We keep getting asked by university labs and small workshops for a little three-jaw pneumatic parallel gripper, to go on bench robots and pick-and-place slides. They pick up round parts, from outside or inside, and want them centred every time. It'll be a catalogue item, about 3,000 a year. Aim for the middle of the market: the price matters, but it has to last and repeat.

Each jaw should move 2 mm. At 0.5 MPa I want at least 25 N per jaw closing and 28 N opening, measured 20 mm above the jaw face, for a 0.3 kg part. It should work from 0.1 to 0.7 MPa and do 120 cycles a minute. Each jaw has to take 70 N at that same height without damage. Centring should repeat within 0.02 mm either way. Keep it under 120 g, no taller than 42 mm without fingers, and inside a 50 mm circle with the jaws open. It works indoors in the dry, 5 to 50 °C, on filtered air.

It has to fit tooling people already own. The mounting plate has a 21 mm centring boss, under 1.5 mm high, and three M3 screws on a 29 mm circle. People want to fix it either from behind the plate or from the jaw side. There are 2 mm dowel pins on the same circle, standing out under 2 mm, one 22.5° from a screw that goes in from the jaw side and one opposite. Fingers come with two M3 screws 7 mm apart and a 2 mm key across the middle. Air arrives on two M5 fittings from the customer's valve, and customers will want to add the usual round 4 mm slide-in position switches. Fingers, fittings and switches are theirs to buy.

---

## What the grip really loads

Three jaws at 25 N, with a friction of 0.16 and a safety factor of 4, hold 3 × 25 × 0.16 / 4 = 3 N, or 0.3 kg. The harder load is the tilt. A finger force 20 mm above the jaw face acts 28.5 mm above the middle of the jaw's foot, so 70 N gives 2.0 N·m. That couple sizes the jaw guides and eats much of the drive force as friction.

## One piston for all three jaws

Three small radial cylinders would need an extra link to centre the work. One axial piston ties the jaws together. It could drive them through three bell cranks, but each crank adds a pin, and the pivot play adds up against the 0.02 mm repeatability. A wedge cam does it in one piece, with three sloped hooks running in the jaws' feet.

The bore is 20 mm. At 0.5 MPa it gives 157 N opening and, less the rod's area, 143 N closing. Allowing 10 N for the seals, each jaw's share when opening is 49 N. With a 30° wedge and a friction of 0.15, that becomes 49 / tan(30° + 8.5°) = 62 N radially. After friction in the tilted slide I estimate 36 N opening and 35 N closing at the finger, still to be tested.

- **Smaller bore:** 16 mm scales the opening grip to about 22 N, too little.
- **Larger bore:** 25 mm leaves 0.3 mm of wall to the 3.4 mm screw holes on the 29 mm circle. With 20 mm it is 2.8 mm.
- **A 45° wedge:** the opening grip falls to about 21 N.
- **A 20° wedge:** the same jaw travel needs 6.7 mm of piston stroke instead of 4.2 mm. Cylinder and cam chamber both grow by 2.5 mm, and the gripper reaches 43 mm.

## Stacking it in 38 mm

The body is one piece, 36 mm across and 35 mm high, bored from both ends. A separate cylinder head would put a joint between the rod guide and the jaw slots. Here a 6 mm cross wall stays in the body and guides the rod.

From the base up come the 1.5 mm centring recess, retaining ring, 3 mm cap, piston, cross wall, cam chamber and T-slots. The cap sits in the centring bore, held by the ring in a groove 22 mm across, so it needs no cover screws on the crowded mounting face. The piston stops on the cap below and on the wall above. At those stops the cam still clears the wall by 0.4 mm and the end plate by 0.3 mm.

## Hooks that push and pull

Each cam arm ends in a T-shaped hook, 5.2 mm wide and 1.5 mm thick, leaning 30° toward the axis. Its outer face opens the jaw; two inner strips close it. The jaw's groove is 1.6 mm, for 0.1 mm of play. Fully open, the outer face still bears over about 2 mm of height. At 0.7 MPa an arm carries 73 N along the axis, at most 73 / sin 30° = 146 N on the slope, or about 13 MPa on the outer face. The inner strips bear on only 2 mm of width in all; as closing starts they take up to 133 N, or about 30 MPa.

Cam and jaws are hardened C45 steel. The cam's shaft is also the piston rod, ground to 5.965 mm for 0.01 mm of play in the anodised guide. This holds the cam central.

## Jaws sliding in the body

Linear balls or separate rails would add pieces and cost at all three jaws. The steel jaws slide directly in hard-anodised T-slots: the neck guides sideways and the foot takes the tilt. The foot's corners are only broken to R0.2 within the slot, so it bears on 1.5 mm of each lip.

Fully open, about 10 mm of foot still bears in the slot. Its reactions lie about 6.7 mm apart, so 2,000 N·mm gives 300 N at each end and a peak pressure near 40 MPa. That is far below the aluminium's yield of at least 240 MPa, but wear needs a life test. The foot runs 2.5 mm further in than the neck, under the end plate, to hold the groove's lips.

## Getting air and switches past the bolts

Both M5 ports are on one side, 20° either side of a mounting notch. The lower one leads through a 1.2 mm drilling just above the cap. The upper one enters the cross wall and meets a 3.4 mm riser from the cylinder. A raised nose and boss on the piston let air spread behind it at either stop.

A magnet ring in the piston works the user's switches in two lengthwise grooves on the rear. The gripper itself has no cable.

## How each piece is made

- **Body:** 6061-T6, sawn from an extrusion. At 3,000 a year a die is worthwhile, as it forms the undercut switch grooves along the full length. Turning, milling and hard anodising follow.
- **Jaws:** milled from bar, hardened, ground on the slides and plated. Moulded blanks would still need that grinding. A small relief along each root of the neck lets the wheel run out.
- **Cam:** turned, milled, hardened, then ground on shaft and wedges.
- **Piston and cap:** turned 6061-T6, hard anodised.
- **End plate:** laser-cut 0.6 mm stainless 304, dimpled for its screws.

Seals, magnet, retaining ring and screws are bought. Nitrile suits filtered air at 5 to 50 °C. The piston and rod seals are low-friction sections, since at 0.1 MPa the closing thrust is only 29 N.

## Putting it together

1. Fit the rod seal, then lower the cam from the jaw side and hold it 8 mm above its place.
2. Slide in each jaw until its neck stops on the hook's tip. Press the cam down; the hooks draw all three jaws home.
3. Push the piston onto the shaft from the base and tighten its M3 bolt with thread locker.
4. Fit cap and retaining ring, then the end plate with three M2 screws.

For a new piston seal, only the ring, cap, piston bolt and piston come out.

## Check against the brief

- **Stroke, 2 mm:** met; 2.3 mm after the hook's play.
- **Grip, 28 N opening and 25 N closing:** to be tested; estimates are 36 and 35 N, but only about 30 and 27 N at full opening, where the foot's reactions lie 6.7 mm apart. That margin is under a tenth; if the test falls short, the foot must bear over a greater length.
- **Payload, 0.3 kg:** follows from 25 N closing, so it awaits the same test.
- **0.1 to 0.7 MPa:** to be tested. Starting should take about 16 N of the 29 N available at 0.1 MPa, an estimate.
- **120 cycles a minute:** to be tested. At 80 mm/s two strokes take 0.11 s of each 0.5 s.
- **Lasting:** not shown; the buyer must say how many cycles the life test of slides and seals should run.
- **70 N per jaw:** to be tested. Slide and wedge pressures are well below yield, but the slot's lips are thin.
- **Centring, 0.02 mm:** to be tested. Play in the slot lets a fingertip lean about 0.1 mm; the grip must take it up the same way each time.
- **Mass:** met, 100 g of the 120 g allowed.
- **Height:** met, 38 mm against 42 mm.
- **Circle with jaws open:** met, about 41.4 mm inside 50 mm.
- **Mounting plate, fingers, M5 fittings and 4 mm switches:** the fits are met, with a 21.05 mm recess 1.5 mm deep, M3 threads and 3.4 mm holes on the 29 mm circle, a 2 mm dowel hole and slot 2 mm deep, finger threads 7 mm apart about a 2.02 mm key slot, M5 ports and 4.2 mm switch grooves, all before coating; whether the switches tell both ends of a 4.2 mm stroke apart is to be tested.
- **Indoor use, 5 to 50 °C:** nitrile suits it; sealing at both limits is to be tested.
- **3,000 a year at a middle price:** processes suit the volume; not costed.

The trade-offs and open points are these. Only 1.2 mm of wall separates the switch grooves from the T-slots, and 0.9 mm separates them from the mounting notch. If one jaw alone meets a fixed part, it takes the whole thrust, an estimated 150 N at 0.7 MPa; that is over twice the 70 N asked for, and nothing shows that the jaw survives it. The slot's lips and the hook must be worked out at that load before release. There is no spring, so the grip goes when the air goes, and the part could then fall on someone's hand. That hazard stays open. The instructions, not written yet, must warn of it and tell users to keep their hands from under a held part; the buyer has still to say whether check valves at the ports should hold the air as well. The slots are open to dust.

design.py (build123d, millimetres) builds the pieces and their assembly, and ends with product, the parts list, where each made piece names the folder of its shop programs. Its other words: bodies: what moves as one, the first standing still; joins: how the copies of a body hold; joints: a tree, each at 0 in the pose drawn; flexible: thin and springy; stops: copies that meet at the end of a range; couples: gears, screws, belts and cables; order: each copy with the way it comes from, and how far; show: about six seconds of the product at work; yearly: how many are made in a year; spec: the ratings, loads, sizes and flows of such a product; aside: pushed off its place meanwhile; drives: what moves each axis; tools: tool points with their payload.

FILE: design.py
"""Three-jaw pneumatic centring gripper, 20 mm bore: a double-acting piston drives the jaws through a wedge cam."""

import math

from build123d import *


# Threads, ISO metric coarse: diameter, pitch, tap drill
M2, M3, M5 = (2, 0.4, 1.6), (3, 0.5, 2.5), (5, 0.8, 4.2)
DRILL_POINT = 118
EDGE = 0.3  # lead-in chamfers and broken edges
MOUTH = 0.2  # chamfer at the mouths of holes and slots

# Directions about the axis, from +x
JAW_ANGLES = (270, 30, 150)
NOTCH_ANGLES = tuple((angle - 60) % 360 for angle in JAW_ANGLES)
PORT_NOTCH, REAR_NOTCH = NOTCH_ANGLES[0], NOTCH_ANGLES[2]

# Body: sizes are before hard anodising
ANODISE = 0.025  # what the coat takes from each bore and slot
BODY_D, BODY_H = 36, 35
CROWN_W, CROWN_H, CROWN_ROUND = 2.5, 1.5, 0.5  # broad chamfer round the jaw face, and its blend into the side
BORE_D = 20
SEAT_D, SEAT_Z = 21.05, 5  # centring recess, 21 H9 when anodised, which runs on as the cap's seat
SEAT_CONE = 0.6  # length of the cone that stops the cap
ENTRY_D, ENTRY_Z, ENTRY_CONE = 20.5, 7.1, 0.7  # the piston seal passes the lower air drilling unsqueezed, then is led in
RING_Z, RING_GROOVE_D, RING_GROOVE_W = 1.5, 22, 1.1  # groove to DIN 472 for a 21 bore
GASKET_LEAD = 0.4  # length of the lead-in that takes the cap's gasket out of that groove
WALL_Z, WALL_T = 18.5, 6  # cross wall between cylinder and cam chamber, which guides the rod
ROD_HOLE_D, ROD_PLAY = 6, 0.01  # each shaft is ground to this play in its anodised guide
ROD_GROOVE_D, ROD_GROOVE_W, ROD_LAND = 9, 2.3, 0.8  # the seal lies low, and leaves the long land next to the cam
CHAMBER_D, POCKET_R = 9.5, 9.5  # cam chamber, and the centre of the round end of each arm's pocket
RECESS_D = 21.04  # end plate's recess, 21 H8 when anodised
PLATE_T = 0.6
CHAMBER_Z = WALL_Z + WALL_T
ROD_GROOVE_Z = WALL_Z + ROD_LAND
RECESS_Z = BODY_H - PLATE_T

# T-slots
SLOT_Z, SLOT_W, SLOT_H = 27, 10.1, 5
THROAT_W = 6.04  # guides the neck, with 0.04 of play when both are coated
RELIEF = 0.4  # in the floor, so that the foot bears on two lands
LIP_CHAMFER = 0.2  # clears what the wheel's corner leaves on the jaw's shoulder
SLOT_END_R = 6.5  # centre of the slot's round inner end, which leaves 1 of wall beside the M2 threads

# Mounting face
MOUNT_PCD = 29
THROUGH_D, NOTCH_W, NOTCH_DEPTH = 3.4, 6.5, 9.5  # for ISO 4762 M3 screws from the jaw side
MOUNT_THREAD, MOUNT_DRILL = 6, 7.5  # depths of the M3 holes in the base
DOWEL_D, DOWEL_DEPTH, DOWEL_ANGLE = 2, 2, PORT_NOTCH - 22.5  # 2 H9 for an ISO 2338 pin, plugged for anodising
DOWEL_SLOT_L = 3  # opposite the dowel hole

# Air ports, M5 x 0.8: direction, height, and height of the drilling that leads on inward
PORT_SPREAD = 20
OPEN_PORT = (PORT_NOTCH + PORT_SPREAD, 7, 6.3)
CLOSE_PORT = (PORT_NOTCH - PORT_SPREAD, 20, 20)
SPOT_D, SPOT_DEPTH = 10, 1
PORT_THREAD, PORT_DRILL, AIRWAY_D = 4.8, 6, 1.2
RISER_D, RISER_R, RISER_DEPTH = THROUGH_D, 8, 2.5  # blind hole in the cross wall, from the cylinder up to the closing port's drilling
SPOT_R = BODY_D / 2 - SPOT_DEPTH

# Grooves for round 4 mm slide-in switches, on the rear
SWITCH_SPREAD = 25  # leaves 1.2 of wall to the T-slots, and 0.9 to the notch
SWITCH_ANGLES = (REAR_NOTCH - SWITCH_SPREAD, REAR_NOTCH + SWITCH_SPREAD)
SWITCH_D, SWITCH_R, SWITCH_MOUTH = 4.2, 14.5, 3  # over 4 at the extrusion's low limit, when anodised
SWITCH_STEP_W, SWITCH_STEP_R = 5, 17

# Wedge drive
WEDGE_ANGLE, PISTON_STROKE = 30, 4.2
SLOPE, WEDGE_COS = math.tan(math.radians(WEDGE_ANGLE)), math.cos(math.radians(WEDGE_ANGLE))
JAW_STROKE = PISTON_STROKE * SLOPE  # the nominal 2, the hook's play, and overtravel at both ends

# Jaw: x runs outward from the inner end of the mounting face, z up from the foot's underside
JAW_L, JAW_H = 12, 11
JAW_R = 5.75  # inner end when closed: the nominal 6, less overtravel
NECK_W = 5.97  # 6 h9 when plated
FOOT_W, FOOT_H = 9.9, 4.93
HEEL_ROUND, NECK_ROUND, END_ROUND = 1, 0.8, 0.4  # corners of the foot at its outer end, of the neck, and round both ends
FOOT_ROUND = 0.2  # within the slot the foot's corners are only broken: it bears on 1.5 of each lip and 1.7 of each land
ROOT_RELIEF_H, ROOT_RELIEF_DEPTH = 0.6, 0.15  # run-out for the grinding wheel, along each root of the neck
FINGER_PITCH = 7  # two M3 holes for the finger
FINGER_THREAD, FINGER_DRILL = 6, 6.8  # their depths
KEY_W, KEY_DEPTH = 2.02, 2  # cross slot, 2 H9 when plated, which locates the finger
FINGER_X = (JAW_L / 2 - FINGER_PITCH / 2, JAW_L / 2 + FINGER_PITCH / 2)
TOE_L = 2.5  # the foot runs on under the end plate
TOE_TAPER_L, TOE_ANGLE = 2.9, 30  # its corners lead it into the slot and clear the slot's round end
TOE_LEAD = 0.5  # its top edge leads it under the lips, at the same angle
GROOVE_X = 2.9  # where the T-groove's floor leaves the underside; at the top it runs out into the neck's inner end
GROOVE_W, GROOVE_T, GROOVE_THROAT, LIP_T = 6, 1.6, 3.2, 1.5
FLARE_AT, FLARE_ANGLE = 6, 30  # the throat opens toward its mouth, from so far up the slope

# Cap
CAP_D, CAP_T, CAP_CONE = 20.9, 3, 0.6
CAP_TAPER = CAP_CONE * (SEAT_D - ENTRY_D) / SEAT_CONE  # on the diameter, at the slope of its seat
CAP_GROOVE_D, STILL_GROOVE_W, CAP_LAND = 19.4, 1.3, 0.7  # for 1.0 cord, squeezed 20%

# Retaining ring, DIN 472 21 x 1
RING_T, RING_LUG, RING_B, RING_HOLE, RING_GAP = 1, 4.2, 2.4, 2, 5
RING_ANGLE = PORT_NOTCH - 90  # where its gap lies
CAP_Z = RING_Z + RING_T

# Piston: z up from the nose that stops on the cap
PISTON_D, BOSS_D, NOSE_H, BOSS_H = 19.9, 12, 1.2, 0.4  # the nose below and the boss on top let the air in behind it
PISTON_Z = CAP_Z + CAP_T
PISTON_H = WALL_Z - PISTON_Z - PISTON_STROKE
SEAL_GROOVE_D, SEAL_GROOVE_W, SEAL_GROOVE_Z = 14, 2.4, 2.1
MAGNET_GROOVE_W, MAGNET_GROOVE_Z = 2.15, 5.4
MAGNET_D, MAGNET_BORE, MAGNET_T, MAGNET_SPLIT = 19.4, 15, 2, 0.4
SOCKET_D = ROD_HOLE_D + ANODISE  # its play lets the piston find the bore before the bolt is tightened
SOCKET_DEPTH, SOCKET_GROOVE_D, SOCKET_LAND = 3.5, 7.55, 1
BOLT_L, BOLT_HEAD_D, BOLT_HEAD_H, BOLT_KEY = 8, 5.5, 3, 2.5  # ISO 4762 M3 x 8, set with thread locker
BOLT_BORE_D, BOLT_BORE_DEPTH = 5.8, 3.3  # too small for the shaft, so the piston fits one way only
SOCKET_GROOVE_Z = PISTON_H - SOCKET_LAND - STILL_GROOVE_W

# Wedge cam: z up from the underside of its head
CAM_Z, CAM_H = CHAMBER_Z + 0.4, 5  # clear of the cross wall and the end plate at the piston's stops
ARM_ANGLES = tuple((angle - JAW_ANGLES[0]) % 360 for angle in JAW_ANGLES)
ARM_W, ARM_R, ARM_ROOT = 5.2, 9.3, 3  # the arms enter their pockets however the cam is turned in its play
HOOK_T, WEB_W, FLUTE_W = 1.5, 2.9, 2  # the jaw's lips run in a flute on each side of the web
LEAD_DEPTH, LEAD_RUN = 0.9, 0.7  # the lead-in at each flute's lower mouth: its cone's depth, and its run along the web
SHAFT_D, SHAFT_LEAD = ROD_HOLE_D - ANODISE - ROD_PLAY, 0.8
UNDERCUT_D, UNDERCUT_W = 5.6, 0.7  # run-out for the grinding wheel
SHAFT_THREAD, SHAFT_DRILL = 7, 8.5
SHAFT_L = CAM_Z - (PISTON_Z + PISTON_H - SOCKET_DEPTH)
JAW_Z = SLOT_Z + (SLOT_H - FOOT_H) / 2
WEDGE_R = JAW_R + GROOVE_X + (JAW_Z - CAM_Z) * SLOPE - (GROOVE_T - HOOK_T) / 2 / WEDGE_COS  # wedge face, at z = 0
HOOK_R = WEDGE_R - HOOK_T / WEDGE_COS  # the hook's inner face, at z = 0

# End plate and its screws, ISO 7046 M2 x 6
PLATE_D, PLATE_NOTCH_W, PLATE_NOTCH_R, PLATE_ROUND = 20.7, 6.6, 5.3, 0.3
SCREW_PCD, PLATE_SINK_D, SCREW_HEAD_D, SCREW_RIM = 15, 4, 3.8, 0.3
CROSS_L, CROSS_W, CROSS_TIP, CROSS_DEPTH = 2, 0.5, 0.8, 1
PLATE_HOLE_D, SCREW_L = 2.4, 6  # ISO 273 clearance, in a pressed 90 degree dimple that takes the head's whole cone
DIMPLE_D = PLATE_SINK_D + 2 * PLATE_T * math.tan(math.radians(45 / 2))  # on the underside
DIMPLE_H = (PLATE_SINK_D - PLATE_HOLE_D) / 2
SCREW_THREAD, SCREW_DRILL, SCREW_SINK_D = 5.8, 6.6, 4.55  # in the body, whose countersink backs the dimple
SCREW_Z = BODY_H - (PLATE_SINK_D - SCREW_HEAD_D) / 2 + SCREW_RIM

# Moving seals, of the low-friction sections sold for air cylinders
PISTON_SEAL_T, PISTON_SEAL_WAIST = 2.24, 1  # compact double-acting seal 20 x 14
ROD_SEAL_T, ROD_SEAL_LIP = 2, 0.45  # Y-ring 6 x 9, with its lips toward the cylinder
SEAL_PRELOAD = 0.2  # how far a free lip stands beyond the face that it slides on

# O-rings: bore and cord
CAP_GASKET, SHAFT_GASKET = (19, 1), (6, 1)

BASE = (Align.CENTER, Align.CENTER, Align.MIN)
OUTWARD = (Align.MIN, Align.CENTER)


def polar(radius, angle, z=0):
    return (radius * math.cos(math.radians(angle)), radius * math.sin(math.radians(angle)), z)


def point_length(d):
    """Length of a twist drill's point."""
    return d / 2 / math.tan(math.radians(DRILL_POINT / 2))


def mirrored(half):
    """An outline that is symmetric about its second axis, from its right half."""
    return [*half, *[(-u, v) for u, v in reversed(half)]]


def wedge_plane(x):
    """The sloped plane through (x, 0, 0): its x runs up the slope, its z outward."""
    return Plane((x, 0, 0), x_dir=(-SLOPE, 0, 1), z_dir=(1, 0, SLOPE))


def tapped_hole(thread, depth, drilled, mouth=None, flat=False):
    """The room of a blind tapped hole with a chamfered mouth, down from z = 0."""
    r, core = thread[0] / 2, thread[2] / 2
    sink = mouth / 2 - r if mouth else MOUTH
    tip = drilled + (0 if flat else point_length(2 * core))
    with BuildPart(mode=Mode.PRIVATE) as hole:
        with BuildSketch(Plane.XZ):
            Polygon((0, -tip), (core, -drilled), (core, -depth), (r, -depth), (r, -sink), (r + sink, 0), (0, 0), align=None)
        revolve(axis=Axis.Z)
    return hole.part


def switch_grooves():
    """The two keyhole grooves, as the extrusion die forms them."""
    with BuildSketch(mode=Mode.PRIVATE) as grooves:
        for angle in SWITCH_ANGLES:
            with Locations(Rot(0, 0, angle) * Pos(SWITCH_R, 0)):
                Circle(SWITCH_D / 2)
                Rectangle(2 * SWITCH_D, SWITCH_MOUTH, align=OUTWARD)
            with Locations(Rot(0, 0, angle) * Pos(SWITCH_STEP_R, 0)):
                Rectangle(SWITCH_D, SWITCH_STEP_W, align=OUTWARD)
    return grooves.sketch


def jaw_section(corner, stock=0):
    """The jaw's T-section, with that radius at the foot's corners; stock is left on the sliding faces for grinding."""
    foot, neck, shoulder = FOOT_W / 2, NECK_W / 2 + stock, FOOT_H + stock
    with BuildSketch(mode=Mode.PRIVATE) as section:
        Polygon(*mirrored([(foot, -stock), (foot, shoulder), (neck, shoulder), (neck, JAW_H)]), align=None)
        fillet([v for v in section.vertices() if abs(v.X) > (neck + foot) / 2], corner + stock)
        fillet(section.vertices().group_by(Axis.Y)[-1], NECK_ROUND + stock)
    return section.sketch


def jaw_foot():
    """The foot from toe to heel, where its corners taper down to the rounder ones of the outer end."""
    heel, length = Plane.YZ.offset(JAW_L - END_ROUND), TOE_L + JAW_L - END_ROUND
    with BuildPart(mode=Mode.PRIVATE) as foot:
        for corner, taper, mode in ((FOOT_ROUND, 0, Mode.ADD), (HEEL_ROUND, -TOE_ANGLE, Mode.INTERSECT)):
            with BuildSketch(heel):
                RectangleRounded(FOOT_W, FOOT_H, corner, align=(Align.CENTER, Align.MIN))
            extrude(amount=-length, taper=taper, mode=mode)
    return foot.part


def cam_star():
    """The cam's three-armed head, seen along its shaft."""
    with BuildSketch(mode=Mode.PRIVATE) as star:
        with PolarLocations(ARM_R / 2, 3):
            Rectangle(ARM_R, ARM_W)
        fillet(star.vertices().sort_by_distance((0, 0, 0))[:3], ARM_ROOT)
    return star.sketch


def plate_outline():
    """A disc with a notch for each jaw's neck."""
    with BuildSketch(mode=Mode.PRIVATE) as outline:
        with Locations(Rot(0, 0, JAW_ANGLES[0])):
            Circle(PLATE_D / 2)
        with PolarLocations(PLATE_NOTCH_R, 3, JAW_ANGLES[0]):
            Rectangle(PLATE_D, PLATE_NOTCH_W, align=OUTWARD, mode=Mode.SUBTRACT)
        fillet(outline.vertices(), PLATE_ROUND)
    return outline.sketch


def make_body():
    r, seat, bore, rod, chamber, recess = (d / 2 for d in (BODY_D, SEAT_D, BORE_D, ROD_HOLE_D, CHAMBER_D, RECESS_D))
    entry, throat, lip_z, ring_top = ENTRY_D / 2, THROAT_W / 2, SLOT_Z + SLOT_H, RING_Z + RING_GROOVE_W
    grooves = switch_grooves()
    mount_hole = tapped_hole(M3, MOUNT_THREAD, MOUNT_DRILL)
    screw_hole = tapped_hole(M2, SCREW_THREAD, SCREW_DRILL, mouth=SCREW_SINK_D)
    port_hole = tapped_hole(M5, PORT_THREAD, PORT_DRILL, flat=True)
    with BuildPart() as body:
        # Turned shape: ring groove, cap seat, cylinder, cross wall, cam chamber and plate recess
        with BuildSketch(Plane.XZ) as turned:
            Polygon((seat + EDGE, 0), (r - EDGE, 0), (r, EDGE), (r, BODY_H - CROWN_H), (r - CROWN_W, BODY_H),
                    (recess + MOUTH, BODY_H), (recess, BODY_H - MOUTH), (recess, RECESS_Z), (chamber, RECESS_Z),
                    (chamber, CHAMBER_Z), (rod + EDGE, CHAMBER_Z), (rod, CHAMBER_Z - EDGE), (rod, WALL_Z), (bore, WALL_Z),
                    (bore, ENTRY_Z + ENTRY_CONE), (entry, ENTRY_Z), (entry, SEAT_Z + SEAT_CONE), (seat, SEAT_Z),
                    (seat, ring_top + GASKET_LEAD), (seat + MOUTH, ring_top), (RING_GROOVE_D / 2, ring_top),
                    (RING_GROOVE_D / 2, RING_Z), (seat, RING_Z), (seat, EDGE), align=None)
            fillet(turned.vertices().sort_by_distance((r, BODY_H - CROWN_H, 0))[0], CROWN_ROUND)
        revolve(axis=Axis.Z)
        with Locations((0, 0, ROD_GROOVE_Z)):
            Cylinder(ROD_GROOVE_D / 2, ROD_GROOVE_W, align=BASE, mode=Mode.SUBTRACT)

        # Switch grooves, with a lead-in at the base
        extrude(grooves, amount=BODY_H, mode=Mode.SUBTRACT)
        with Locations(*[polar(SWITCH_R, angle) for angle in SWITCH_ANGLES]):
            Cone(SWITCH_D / 2 + EDGE, SWITCH_D / 2 - EDGE, 2 * EDGE, align=BASE, mode=Mode.SUBTRACT)

        # T-slots, each with a pocket for an arm of the cam
        for angle in JAW_ANGLES:
            with BuildSketch(Plane.YZ.rotated((0, 0, angle))):
                Polygon(*mirrored([(throat, SLOT_Z - RELIEF), (throat, lip_z - LIP_CHAMFER), (throat + LIP_CHAMFER, lip_z),
                                   (throat, lip_z + LIP_CHAMFER), (throat, BODY_H + 1)]), align=None)
            extrude(amount=r + 1, mode=Mode.SUBTRACT)
        with BuildSketch(Plane.XY.offset(SLOT_Z)):
            with PolarLocations(SLOT_END_R + r / 2, 3, JAW_ANGLES[0]):
                SlotCenterToCenter(r, SLOT_W)
        extrude(amount=SLOT_H, mode=Mode.SUBTRACT)
        with BuildSketch(Plane.XY.offset(CHAMBER_Z)):
            with PolarLocations(POCKET_R / 2, 3, JAW_ANGLES[0]):
                SlotCenterToCenter(POCKET_R, THROAT_W)
        extrude(amount=SLOT_Z - CHAMBER_Z, mode=Mode.SUBTRACT)

        # Notches and through holes for mounting from the jaw side
        for z, height, taper in ((BODY_H - NOTCH_DEPTH, NOTCH_DEPTH, 0), (BODY_H - EDGE, 2 * EDGE, -45)):
            with BuildSketch(Plane.XY.offset(z)):
                with PolarLocations(MOUNT_PCD / 2 + NOTCH_W / 2, 3, PORT_NOTCH):
                    SlotCenterToCenter(NOTCH_W, NOTCH_W)
            extrude(amount=height, taper=taper, mode=Mode.SUBTRACT)
        with Locations(*[Pos(polar(MOUNT_PCD / 2, angle)) * Rot(180, 0, 0) for angle in NOTCH_ANGLES]):
            CounterSinkHole(THROUGH_D / 2, THROUGH_D / 2 + MOUTH, counter_sink_angle=90)
        with Locations(*[polar(SCREW_PCD / 2, angle, RECESS_Z) for angle in NOTCH_ANGLES]):
            add(screw_hole, mode=Mode.SUBTRACT)

        # Base: tapped holes, dowel hole and dowel slot
        with Locations(*[Pos(polar(MOUNT_PCD / 2, angle)) * Rot(180, 0, 0) for angle in JAW_ANGLES]):
            add(mount_hole, mode=Mode.SUBTRACT)
        with BuildSketch():
            with PolarLocations(MOUNT_PCD / 2, 1, DOWEL_ANGLE):
                Circle(DOWEL_D / 2)
            with PolarLocations(MOUNT_PCD / 2, 1, DOWEL_ANGLE + 180):
                SlotOverall(DOWEL_SLOT_L, DOWEL_D)
        extrude(amount=DOWEL_DEPTH, mode=Mode.SUBTRACT)
        dowel_mouths = body.faces().sort_by(Axis.Z)[0].inner_wires().sort_by(SortBy.LENGTH)[:2]
        chamfer(dowel_mouths.edges(), EDGE)

        # Air ports: spot face, thread and drilling; the upper drilling reaches the cylinder by a riser
        with Locations(polar(RISER_R, CLOSE_PORT[0], WALL_Z)):
            Cylinder(RISER_D / 2, RISER_DEPTH, align=BASE, mode=Mode.SUBTRACT)
        with Locations(polar(RISER_R, CLOSE_PORT[0], WALL_Z + RISER_DEPTH)):
            Cone(RISER_D / 2, 0, point_length(RISER_D), align=BASE, mode=Mode.SUBTRACT)
        for angle, z, airway_z in (OPEN_PORT, CLOSE_PORT):
            with Locations(Plane(polar(SPOT_R, angle, z), z_dir=polar(1, angle))):
                Cylinder(SPOT_D / 2, 2 * SPOT_DEPTH, align=BASE, mode=Mode.SUBTRACT)
                add(port_hole, mode=Mode.SUBTRACT)
            with Locations(Plane(polar(bore - 1, angle, airway_z), z_dir=polar(1, angle))):
                Cylinder(AIRWAY_D / 2, r - bore, align=BASE, mode=Mode.SUBTRACT)
    return body.part


def make_jaw():
    section, foot = jaw_section(HEEL_ROUND), jaw_foot()
    finger_hole = tapped_hole(M3, FINGER_THREAD, FINGER_DRILL)
    with BuildPart() as jaw:
        # T-section with rounded ends, and the tapered toe
        with BuildSketch(Plane.YZ):
            add(section)
        extrude(amount=JAW_L)
        ends = jaw.faces().sort_by(Axis.X)
        fillet(ends[0].edges() + ends[-1].edges(), END_ROUND)
        add(foot)
        with BuildSketch():
            for side in (-1, 1):
                with Locations(Pos(TOE_TAPER_L - TOE_L, side * FOOT_W / 2) * Rot(0, 0, side * TOE_ANGLE)):
                    Rectangle(2 * TOE_L, TOE_L, align=(Align.MAX, Align.MIN if side > 0 else Align.MAX))
        extrude(amount=FOOT_H, mode=Mode.SUBTRACT)
        with BuildSketch(Plane.XZ):
            with Locations(Pos(TOE_LEAD - TOE_L, FOOT_H) * Rot(0, 0, TOE_ANGLE)):
                Rectangle(2 * TOE_LEAD, TOE_LEAD, align=(Align.MAX, Align.MIN))
        extrude(amount=FOOT_W, both=True, mode=Mode.SUBTRACT)

        # Grinding relief along both roots of the neck
        with BuildSketch(Plane.YZ):
            with Locations(*[(side * NECK_W / 2, FOOT_H) for side in (-1, 1)]):
                Rectangle(2 * ROOT_RELIEF_DEPTH, ROOT_RELIEF_H, align=(Align.CENTER, Align.MIN))
        extrude(amount=JAW_L, mode=Mode.SUBTRACT)

        # Cross slot and threads for the finger
        with BuildSketch(Plane.XZ):
            with Locations((JAW_L / 2, JAW_H)):
                Polygon(*mirrored([(KEY_W / 2, -KEY_DEPTH), (KEY_W / 2, -MOUTH), (KEY_W / 2 + 2 * MOUTH, MOUTH)]), align=None)
        extrude(amount=NECK_W, both=True, mode=Mode.SUBTRACT)
        with Locations(*[(x, 0, JAW_H) for x in FINGER_X]):
            add(finger_hole, mode=Mode.SUBTRACT)

        # Sloped toe, and the T-groove for the cam's hook
        floor = wedge_plane(GROOVE_X)
        for below, width, depth in ((0, GROOVE_W, GROOVE_T), (GROOVE_T, GROOVE_THROAT, LIP_T), (GROOVE_T + LIP_T, 2 * FOOT_W, TOE_L)):
            with BuildSketch(floor.offset(-below)):
                Rectangle(2 * JAW_H, width)
            extrude(amount=-depth, mode=Mode.SUBTRACT)
        with BuildSketch(floor.offset(-GROOVE_T)):
            mouth = GROOVE_THROAT / 2 + LIP_T * math.tan(math.radians(FLARE_ANGLE))
            Polygon(*mirrored([(GROOVE_THROAT / 2, FLARE_AT), (mouth, FLARE_AT + LIP_T)]), rotation=-90, align=None)
        extrude(amount=-LIP_T, mode=Mode.SUBTRACT)
    return jaw.part


def make_wedge_cam():
    r = SHAFT_D / 2
    star = cam_star()
    bolt_hole = tapped_hole(M3, SHAFT_THREAD, SHAFT_DRILL)
    with BuildPart() as cam:
        # Three-armed head
        extrude(star, amount=CAM_H)

        # Each arm ends in a wedge face, with a flute on either side behind it
        for angle in ARM_ANGLES:
            face = Plane(Rot(0, 0, angle) * wedge_plane(WEDGE_R).location)
            with BuildSketch(face):
                Rectangle(4 * CAM_H, 2 * ARM_W)
            extrude(amount=CAM_H, mode=Mode.SUBTRACT)
            with BuildSketch(face.offset(-HOOK_T)):
                with GridLocations(0, WEB_W + ARM_W, 1, 2):
                    Rectangle(4 * CAM_H, ARM_W)
            extrude(amount=-FLUTE_W, mode=Mode.SUBTRACT)

            # Lead-ins all round the hook's lower end: at its tip, its sides, and the mouths of both flutes
            with BuildSketch(Plane.XZ.rotated((0, 0, angle))):
                with Locations((ARM_R, 0)):
                    RegularPolygon(EDGE, 4)
            extrude(amount=ARM_W, both=True, mode=Mode.SUBTRACT)
            with BuildSketch(Plane.YZ.rotated((0, 0, angle)).offset(HOOK_R - LEAD_DEPTH)):
                with GridLocations(ARM_W, 0, 2, 1):
                    RegularPolygon(EDGE, 4)
            extrude(amount=ARM_W, mode=Mode.SUBTRACT)
            for side in (-1, 1):
                with BuildSketch(Plane.XY.rotated((0, 0, angle))):
                    with Locations((HOOK_R + EDGE, side * ((WEB_W + ARM_W) / 2 - EDGE))):
                        RectangleRounded(2 * LEAD_DEPTH + LEAD_RUN, ARM_W, LEAD_DEPTH, align=(Align.MAX, Align.CENTER))
                extrude(amount=LEAD_DEPTH - 0.1, taper=45, mode=Mode.SUBTRACT)

        # Shaft, which is the piston rod
        with BuildSketch(Plane.XZ):
            Polygon((0, -SHAFT_L), (r - EDGE, -SHAFT_L), (r, SHAFT_LEAD - SHAFT_L), (r, -UNDERCUT_W),
                    (UNDERCUT_D / 2, -UNDERCUT_W), (UNDERCUT_D / 2, 0), (0, 0), align=None)
        revolve(axis=Axis.Z)
        with Locations(Pos(0, 0, -SHAFT_L) * Rot(180, 0, 0)):
            add(bolt_hole, mode=Mode.SUBTRACT)
    return cam.part


def make_piston():
    r, boss, socket, head, hole = (d / 2 for d in (PISTON_D, BOSS_D, SOCKET_D, BOLT_BORE_D, THROUGH_D))
    top, floor = PISTON_H - BOSS_H, PISTON_H - SOCKET_DEPTH
    with BuildPart() as piston:
        with BuildSketch(Plane.XZ):
            Polygon((head + EDGE, 0), (boss - EDGE, 0), (boss, EDGE), (boss, NOSE_H), (r - EDGE, NOSE_H), (r, NOSE_H + EDGE),
                    (r, top - EDGE), (r - EDGE, top), (boss, top), (boss - BOSS_H, PISTON_H),
                    (socket + EDGE, PISTON_H), (socket, PISTON_H - EDGE), (socket, floor), (hole, floor),
                    (hole, BOLT_BORE_DEPTH), (head, BOLT_BORE_DEPTH), (head, EDGE), align=None)
            # Grooves for the seal and the magnet, and for the gasket in the socket
            for d, z, width in ((SEAL_GROOVE_D, SEAL_GROOVE_Z, SEAL_GROOVE_W), (MAGNET_BORE, MAGNET_GROOVE_Z, MAGNET_GROOVE_W)):
                with Locations((d / 2, z)):
                    Rectangle(r, width, align=Align.MIN, mode=Mode.SUBTRACT)
            with Locations((0, SOCKET_GROOVE_Z)):
                Rectangle(SOCKET_GROOVE_D / 2, STILL_GROOVE_W, align=Align.MIN, mode=Mode.SUBTRACT)
        revolve(axis=Axis.Z)
    return piston.part


def make_cap():
    r = CAP_D / 2
    with BuildPart() as cap:
        with BuildSketch(Plane.XZ):
            Polygon((0, 0), (r, 0), (r, CAP_T - CAP_CONE), (r - CAP_TAPER / 2, CAP_T), (0, CAP_T), align=None)
            with Locations((CAP_GROOVE_D / 2, CAP_LAND)):
                Rectangle(r, STILL_GROOVE_W, align=Align.MIN, mode=Mode.SUBTRACT)
        revolve(axis=Axis.Z)
    return cap.part


def make_end_plate():
    outline = plate_outline()
    with BuildPart() as plate:
        extrude(outline, amount=PLATE_T)
        # A dimple for each screw
        with Locations(*[Pos(polar(SCREW_PCD / 2, angle)) * Rot(180, 0, 0) for angle in NOTCH_ANGLES]):
            Cone(DIMPLE_D / 2, DIMPLE_D / 2 - DIMPLE_H, DIMPLE_H, align=BASE)
        with Locations(*[polar(SCREW_PCD / 2, angle, PLATE_T) for angle in NOTCH_ANGLES]):
            CounterSinkHole(PLATE_HOLE_D / 2, PLATE_SINK_D / 2, counter_sink_angle=90)
    return plate.part


def make_plate_screw():
    r, head = M2[0] / 2, SCREW_HEAD_D / 2
    with BuildPart() as screw:
        with BuildSketch(Plane.XZ):
            Polygon((0, -SCREW_L), (r - MOUTH, -SCREW_L), (r, MOUTH - SCREW_L), (r, r - head - SCREW_RIM), (head, -SCREW_RIM),
                    (head, 0), (0, 0), align=None)
        revolve(axis=Axis.Z)
        # Cross recess
        for plane in (Plane.XZ, Plane.YZ):
            with BuildSketch(plane):
                Polygon(*mirrored([(CROSS_TIP / 2, -CROSS_DEPTH), (CROSS_L / 2, 0)]), align=None)
            extrude(amount=CROSS_W / 2, both=True, mode=Mode.SUBTRACT)
    return screw.part


def make_piston_bolt():
    with BuildPart() as bolt:
        Cylinder(BOLT_HEAD_D / 2, BOLT_HEAD_H, align=BASE)
        with Locations((0, 0, -BOLT_L)):
            Cylinder(M3[0] / 2, BOLT_L, align=BASE)
        rims = bolt.edges().filter_by(GeomType.CIRCLE).sort_by(Axis.Z)
        chamfer([rims[0], rims[-1]], EDGE)
        with BuildSketch(Plane.XY.offset(BOLT_HEAD_H)):
            RegularPolygon(BOLT_KEY / 2, 6, major_radius=False)
        extrude(amount=-BOLT_HEAD_H / 2, mode=Mode.SUBTRACT)
    return bolt.part


def make_retaining_ring():
    """Drawn sprung into its groove, with the gap toward -y."""
    outer = RING_GROOVE_D / 2
    reach, across = outer - RING_LUG + RING_HOLE, RING_GAP / 2 + RING_HOLE
    turn = math.asin(across / reach)
    eyes = [(side * across, -reach * math.cos(turn)) for side in (-1, 1)]
    with BuildPart() as ring:
        with BuildSketch():
            Circle(outer)
            with Locations((0, -0.2 * RING_B)):
                Circle(outer - 0.8 * RING_B, mode=Mode.SUBTRACT)  # the ring thins toward its lugs
            Polygon((0, 0), *[(2 * x, 2 * y) for x, y in eyes], align=None, mode=Mode.SUBTRACT)
            with Locations(*eyes):
                Circle(RING_HOLE)
                Circle(RING_HOLE / 2, mode=Mode.SUBTRACT)  # for the pliers
        extrude(amount=RING_T)
    return ring.part


def make_magnet_ring():
    with BuildPart() as magnet:
        with BuildSketch():
            Circle(MAGNET_D / 2)
            Circle(MAGNET_BORE / 2, mode=Mode.SUBTRACT)
            Rectangle(MAGNET_D, MAGNET_SPLIT, align=OUTWARD, mode=Mode.SUBTRACT)  # split, to open over the piston's land
        extrude(amount=MAGNET_T)
    return magnet.part


def make_piston_seal():
    # Drawn at its free size, so it reaches into the faces that squeeze it
    inner, outer = (SEAL_GROOVE_D - SEAL_PRELOAD) / 2, BORE_D / 2 + SEAL_PRELOAD
    with BuildPart() as seal:
        # Two round beads, and between them a waist that takes the squeeze
        with BuildSketch(Plane.XZ):
            with Locations(((inner + outer) / 2, 0)):
                SlotOverall(outer - inner, PISTON_SEAL_T)
                with GridLocations(0, PISTON_SEAL_T, 1, 2):
                    Circle((PISTON_SEAL_T - PISTON_SEAL_WAIST) / 2, mode=Mode.SUBTRACT)
        revolve(axis=Axis.Z)
    return seal.part


def make_rod_seal():
    # Drawn at its free size, so its lips reach into the rod and the groove
    half, fork = (ROD_GROOVE_D - ROD_HOLE_D) / 4, ROD_SEAL_T / 2
    lip = half + SEAL_PRELOAD
    with BuildPart() as seal:
        with BuildSketch(Plane.XZ):
            with Locations((ROD_HOLE_D / 2 + half, 0)):
                Polygon(*mirrored([(SEAL_PRELOAD / 2, fork), (lip - ROD_SEAL_LIP, 0), (half, 0), (lip, SEAL_PRELOAD),
                                   (half - SEAL_PRELOAD / 2, fork), (half - SEAL_PRELOAD / 2, ROD_SEAL_T)]), align=None)
        revolve(axis=Axis.Z)
    return seal.part


def make_o_ring(bore, cord):
    # Drawn at its free size, so it reaches into the faces that squeeze it
    with BuildPart() as ring:
        Torus((bore + cord) / 2, cord / 2)
    return ring.part


if __name__ == "__main__":
    jaw, screw = make_jaw(), make_plate_screw()
    assembly = Compound(children=[
        Location() * make_body(),  # Body-1
        *[Pos(polar(JAW_R, angle, JAW_Z)) * Rot(0, 0, angle) * jaw for angle in JAW_ANGLES],  # Jaw
        Pos(0, 0, CAM_Z) * Rot(0, 0, JAW_ANGLES[0]) * make_wedge_cam(),  # Wedge cam-1
        Pos(0, 0, PISTON_Z) * make_piston(),  # Piston-1
        Pos(0, 0, PISTON_Z + BOLT_BORE_DEPTH) * Rot(180, 0, 0) * make_piston_bolt(),  # Piston bolt-1
        Pos(0, 0, PISTON_Z + MAGNET_GROOVE_Z) * make_magnet_ring(),  # Magnet ring-1
        Pos(0, 0, PISTON_Z + SEAL_GROOVE_Z + SEAL_GROOVE_W / 2) * make_piston_seal(),  # Piston seal-1
        Pos(0, 0, PISTON_Z + SOCKET_GROOVE_Z + STILL_GROOVE_W / 2) * make_o_ring(*SHAFT_GASKET),  # Shaft gasket-1
        Pos(0, 0, ROD_GROOVE_Z + ROD_GROOVE_W - ROD_SEAL_T) * make_rod_seal(),  # Rod seal-1
        Pos(0, 0, CAP_Z) * make_cap(),  # Cap-1
        Pos(0, 0, CAP_Z + CAP_LAND + STILL_GROOVE_W / 2) * make_o_ring(*CAP_GASKET),  # Cap gasket-1
        Pos(0, 0, RING_Z) * Rot(0, 0, RING_ANGLE + 90) * make_retaining_ring(),  # Retaining ring-1
        Pos(0, 0, RECESS_Z) * make_end_plate(),  # End plate-1
        *[Pos(polar(SCREW_PCD / 2, angle, SCREW_Z)) * screw for angle in NOTCH_ANGLES],  # Plate screw
    ])

# Ratings, in N/mm2 and N
RATED_PRESSURE, MARKED_PRESSURE = 0.5, 0.7
OPENING_AREA = math.pi / 4 * BORE_D**2
CLOSING_AREA = OPENING_AREA - math.pi / 4 * SHAFT_D**2
GRIP_FORCE, GRIP_HEIGHT = 28, 20  # the least that each jaw gives at the rated pressure, so far above its face
FINGER_LOAD = 70  # on each of the three fingers, at the marked pressure and freshly greased
NOMINAL_STROKE = 2
HOOKING_LIFT, HOOKING_OUT = 8, ARM_R - JAW_R  # the cam stands so high for hooking in, and its tips stop the jaws' necks so far out
UP, DOWN = [0, 0, 1], [0, 0, -1]
JAWS = [(f"jaw {n}", f"Jaw-{n}", angle) for n, angle in enumerate(JAW_ANGLES, 1)]


def o_ring(size):
    return {"bought": f"ORING {size[0]}x{size[1]}", "material": "rubber NBR", "finish": "black rubber"}


product = {
    "name": "Three-jaw pneumatic parallel gripper, 20 mm bore",
    "yearly": 3000,
    "pieces": {
        "Body": {"folder": "body", "material": "aluminium 6061-T6", "finish": "#dfe0e2 anodised aluminium"},
        "Jaw": {"folder": "jaw", "material": "steel C45", "finish": "#7f8183 steel"},
        "Wedge cam": {"folder": "wedge_cam", "material": "steel C45", "finish": "blackened steel"},
        "Piston": {"folder": "piston", "material": "aluminium 6061-T6", "finish": "grey anodised aluminium"},
        "Cap": {"folder": "cap", "material": "aluminium 6061-T6", "finish": "grey anodised aluminium"},
        "End plate": {"folder": "end_plate", "material": "stainless steel 304", "finish": "#77797b polished steel"},
        "Plate screw": {"bought": f"countersunk cross recess screw ISO 7046 M2x{SCREW_L}, A2, with locking patch", "material": "stainless steel 304", "finish": "stainless steel", "grams": 0.15,
                        "threads": [{"male": True, "d": M2[0], "pitch": M2[1], "from": [0, 0, (M2[0] - SCREW_HEAD_D) / 2 - SCREW_RIM], "to": [0, 0, -SCREW_L]}]},
        "Piston bolt": {"bought": f"ISO4762 M3x{BOLT_L}", "material": "stainless steel 304", "finish": "stainless steel"},
        "Retaining ring": {"bought": "bore circlip DIN 472 21 x 1, groove 22 x 1.1", "material": "spring steel", "finish": "nickel", "grams": 1, "flexible": True},
        # The magnet's rubber is filled with ferrite, and three times as dense as plain nitrile
        "Magnet ring": {"bought": "split rubber magnet ring 19.4 x 15 x 2, ferrite in nitrile, magnetised along", "material": "rubber NBR", "finish": "dark brown rubber", "grams": 0.85},
        "Piston seal": {"bought": f"pneumatic compact piston seal {BORE_D} x {SEAL_GROOVE_D} x {PISTON_SEAL_T}, double-acting, nitrile, 10 bar",
                        "material": "rubber NBR", "finish": "black rubber"},
        "Rod seal": {"bought": f"pneumatic rod seal, Y-ring with two lips {ROD_HOLE_D} x {ROD_GROOVE_D} x {ROD_SEAL_T}, nitrile, 10 bar",
                     "material": "rubber NBR", "finish": "black rubber"},
        "Cap gasket": o_ring(CAP_GASKET),
        "Shaft gasket": o_ring(SHAFT_GASKET),
    },
    "bodies": {
        "body": ["Body-1"],
        "piston": ["Piston-1", "Wedge cam-1", "Piston bolt-1", "Magnet ring-1", "Piston seal-1", "Shaft gasket-1"],
        **{name: [copy] for name, copy, _ in JAWS},
    },
    "joins": [["Piston bolt-1", "Wedge cam-1", "glue"]],  # thread locker
    "joints": [
        {"name": "piston", "type": "slide", "on": "body", "moves": "piston", "at": [0, 0, WALL_Z + WALL_T / 2], "axis": UP, "range": [0, PISTON_STROKE]},
        *[{"name": name, "type": "slide", "on": "body", "moves": name, "at": polar(JAW_R + JAW_L / 2, angle, SLOT_Z + SLOT_H / 2),
           "axis": polar(1, angle), "range": [0, JAW_STROKE]} for name, _, angle in JAWS],
    ],
    # Each wedge has 0.1 of play, which the ratio leaves out: the jaws really run from r = 17.8 to 20.1
    "couples": [{"follows": name, "drive": "piston", "ratio": SLOPE, "between": [copy, "Wedge cam-1"]} for name, copy, _ in JAWS],
    "stops": [
        {"joint": "piston", "at": 0, "between": ["Piston-1", "Cap-1"]},
        {"joint": "piston", "at": PISTON_STROKE, "between": ["Piston-1", "Body-1"]},
    ],
    # Supply: air at 0.1 to 0.7 MPa from the machine's 5/2 valve, to the two M5 ports. There is no electric part and no cable;
    # the piston's magnet works the user's switches in the rear grooves.
    # The drive is rated at its closing thrust; it opens with a tenth more.
    "drives": [{"joint": "piston", "by": ["Body-1", "Piston-1"], "rated": round(RATED_PRESSURE * CLOSING_AREA),
                "peak": round(MARKED_PRESSURE * CLOSING_AREA), "speed": 80, "brake": False}],
    # The work is held by the user's fingers on all three jaws, not by one
    "tools": [{"on": "Jaw-1", "at": [0, 0, SLOT_Z + JAW_H + GRIP_HEIGHT], "payload_kg": 0.3}],
    "order": [
        {"put": ["Body-1"]},
        {"put": ["Rod seal-1"], "from": UP, "travel": 16},
        {"put": ["Wedge cam-1"], "from": UP, "travel": 28},
        # One hand holds the cam lifted, its shaft in the guide and its arms in the throats. The other slides in one jaw after another,
        # until the neck stops on the hook's tip, which puts the groove's mouth under the hook. Pressed down, the cam draws all three home.
        *[{"put": [copy], "from": polar(1, angle), "travel": 18,
           "aside": {"Wedge cam-1": [0, 0, HOOKING_LIFT], **{waiting: polar(HOOKING_OUT, way) for _, waiting, way in JAWS[:n]}}}
          for n, (_, copy, angle) in enumerate(JAWS, 1)],
        {"group": "piston", "steps": [
            {"put": ["Piston-1"]},
            {"put": ["Shaft gasket-1"], "from": UP, "travel": 5},
            # The rings are opened or stretched over the piston's lands
            {"put": ["Magnet ring-1"], "from": UP, "travel": 7},
            {"put": ["Piston seal-1"], "from": DOWN, "travel": 6},
        ]},
        {"put": ["@piston"], "from": DOWN, "travel": 20},
        {"put": ["Piston bolt-1"], "from": DOWN, "travel": 20},
        {"group": "cap", "steps": [{"put": ["Cap-1"]}, {"put": ["Cap gasket-1"], "from": UP, "travel": 5}]},
        {"put": ["@cap"], "from": DOWN, "travel": 10},
        {"put": ["Retaining ring-1"], "from": DOWN, "travel": 6},
        {"put": ["End plate-1"], "from": UP, "travel": 8},
        {"put": ["Plate screw-1", "Plate screw-2", "Plate screw-3"], "from": UP, "travel": 10},
    ],
    "show": [
        {"move": {"piston": PISTON_STROKE}, "seconds": 1.2},
        {"move": {"piston": 0}, "seconds": 1.2},
        {"move": {"piston": PISTON_STROKE}, "seconds": 0.8},
        {"move": {"piston": 0}, "seconds": 0.8},
        *[{"move": {"piston": to}, "seconds": 0.5} for to in (PISTON_STROKE, 0) * 2],
    ],
    "spec": {
        "size": [BODY_D, BODY_D, SLOT_Z + JAW_H],
        "grams": 100,
        "mates": [["Body-1", "M5"], ["Body-1", "M3"], ["Body-1", f"PCD {MOUNT_PCD}"], ["Jaw-1", "M3"]],
        # The force of all three jaws is stated at the first
        "work": [{"drive": "piston", "by": "fluid", "out": "jaw 1", "travel": NOMINAL_STROKE, "newtons": 3 * GRIP_FORCE, "rated": round(RATED_PRESSURE * OPENING_AREA)}],
        # Gripping from inside, which lifts the jaws' outer ends against the lips of their slots
        "loads": [{"in": "Body-1", "bar": 10 * MARKED_PRESSURE},
                  *[{"on": copy, "newtons": FINGER_LOAD, "way": polar(-1, angle),
                     "at": polar(JAW_R + JAW_L / 2, angle, SLOT_Z + JAW_H + GRIP_HEIGHT)} for _, copy, angle in JAWS]],
        "flows": [{"of": "air", "bar": 10 * MARKED_PRESSURE, "in": polar(SPOT_R - 1, angle, z), "out": polar(RISER_R, angle, room_z), "bore": 1}
                  for (angle, z, _), room_z in ((OPEN_PORT, PISTON_Z + NOSE_H / 2), (CLOSE_PORT, WALL_Z - PISTON_STROKE / 2))],
    },
}
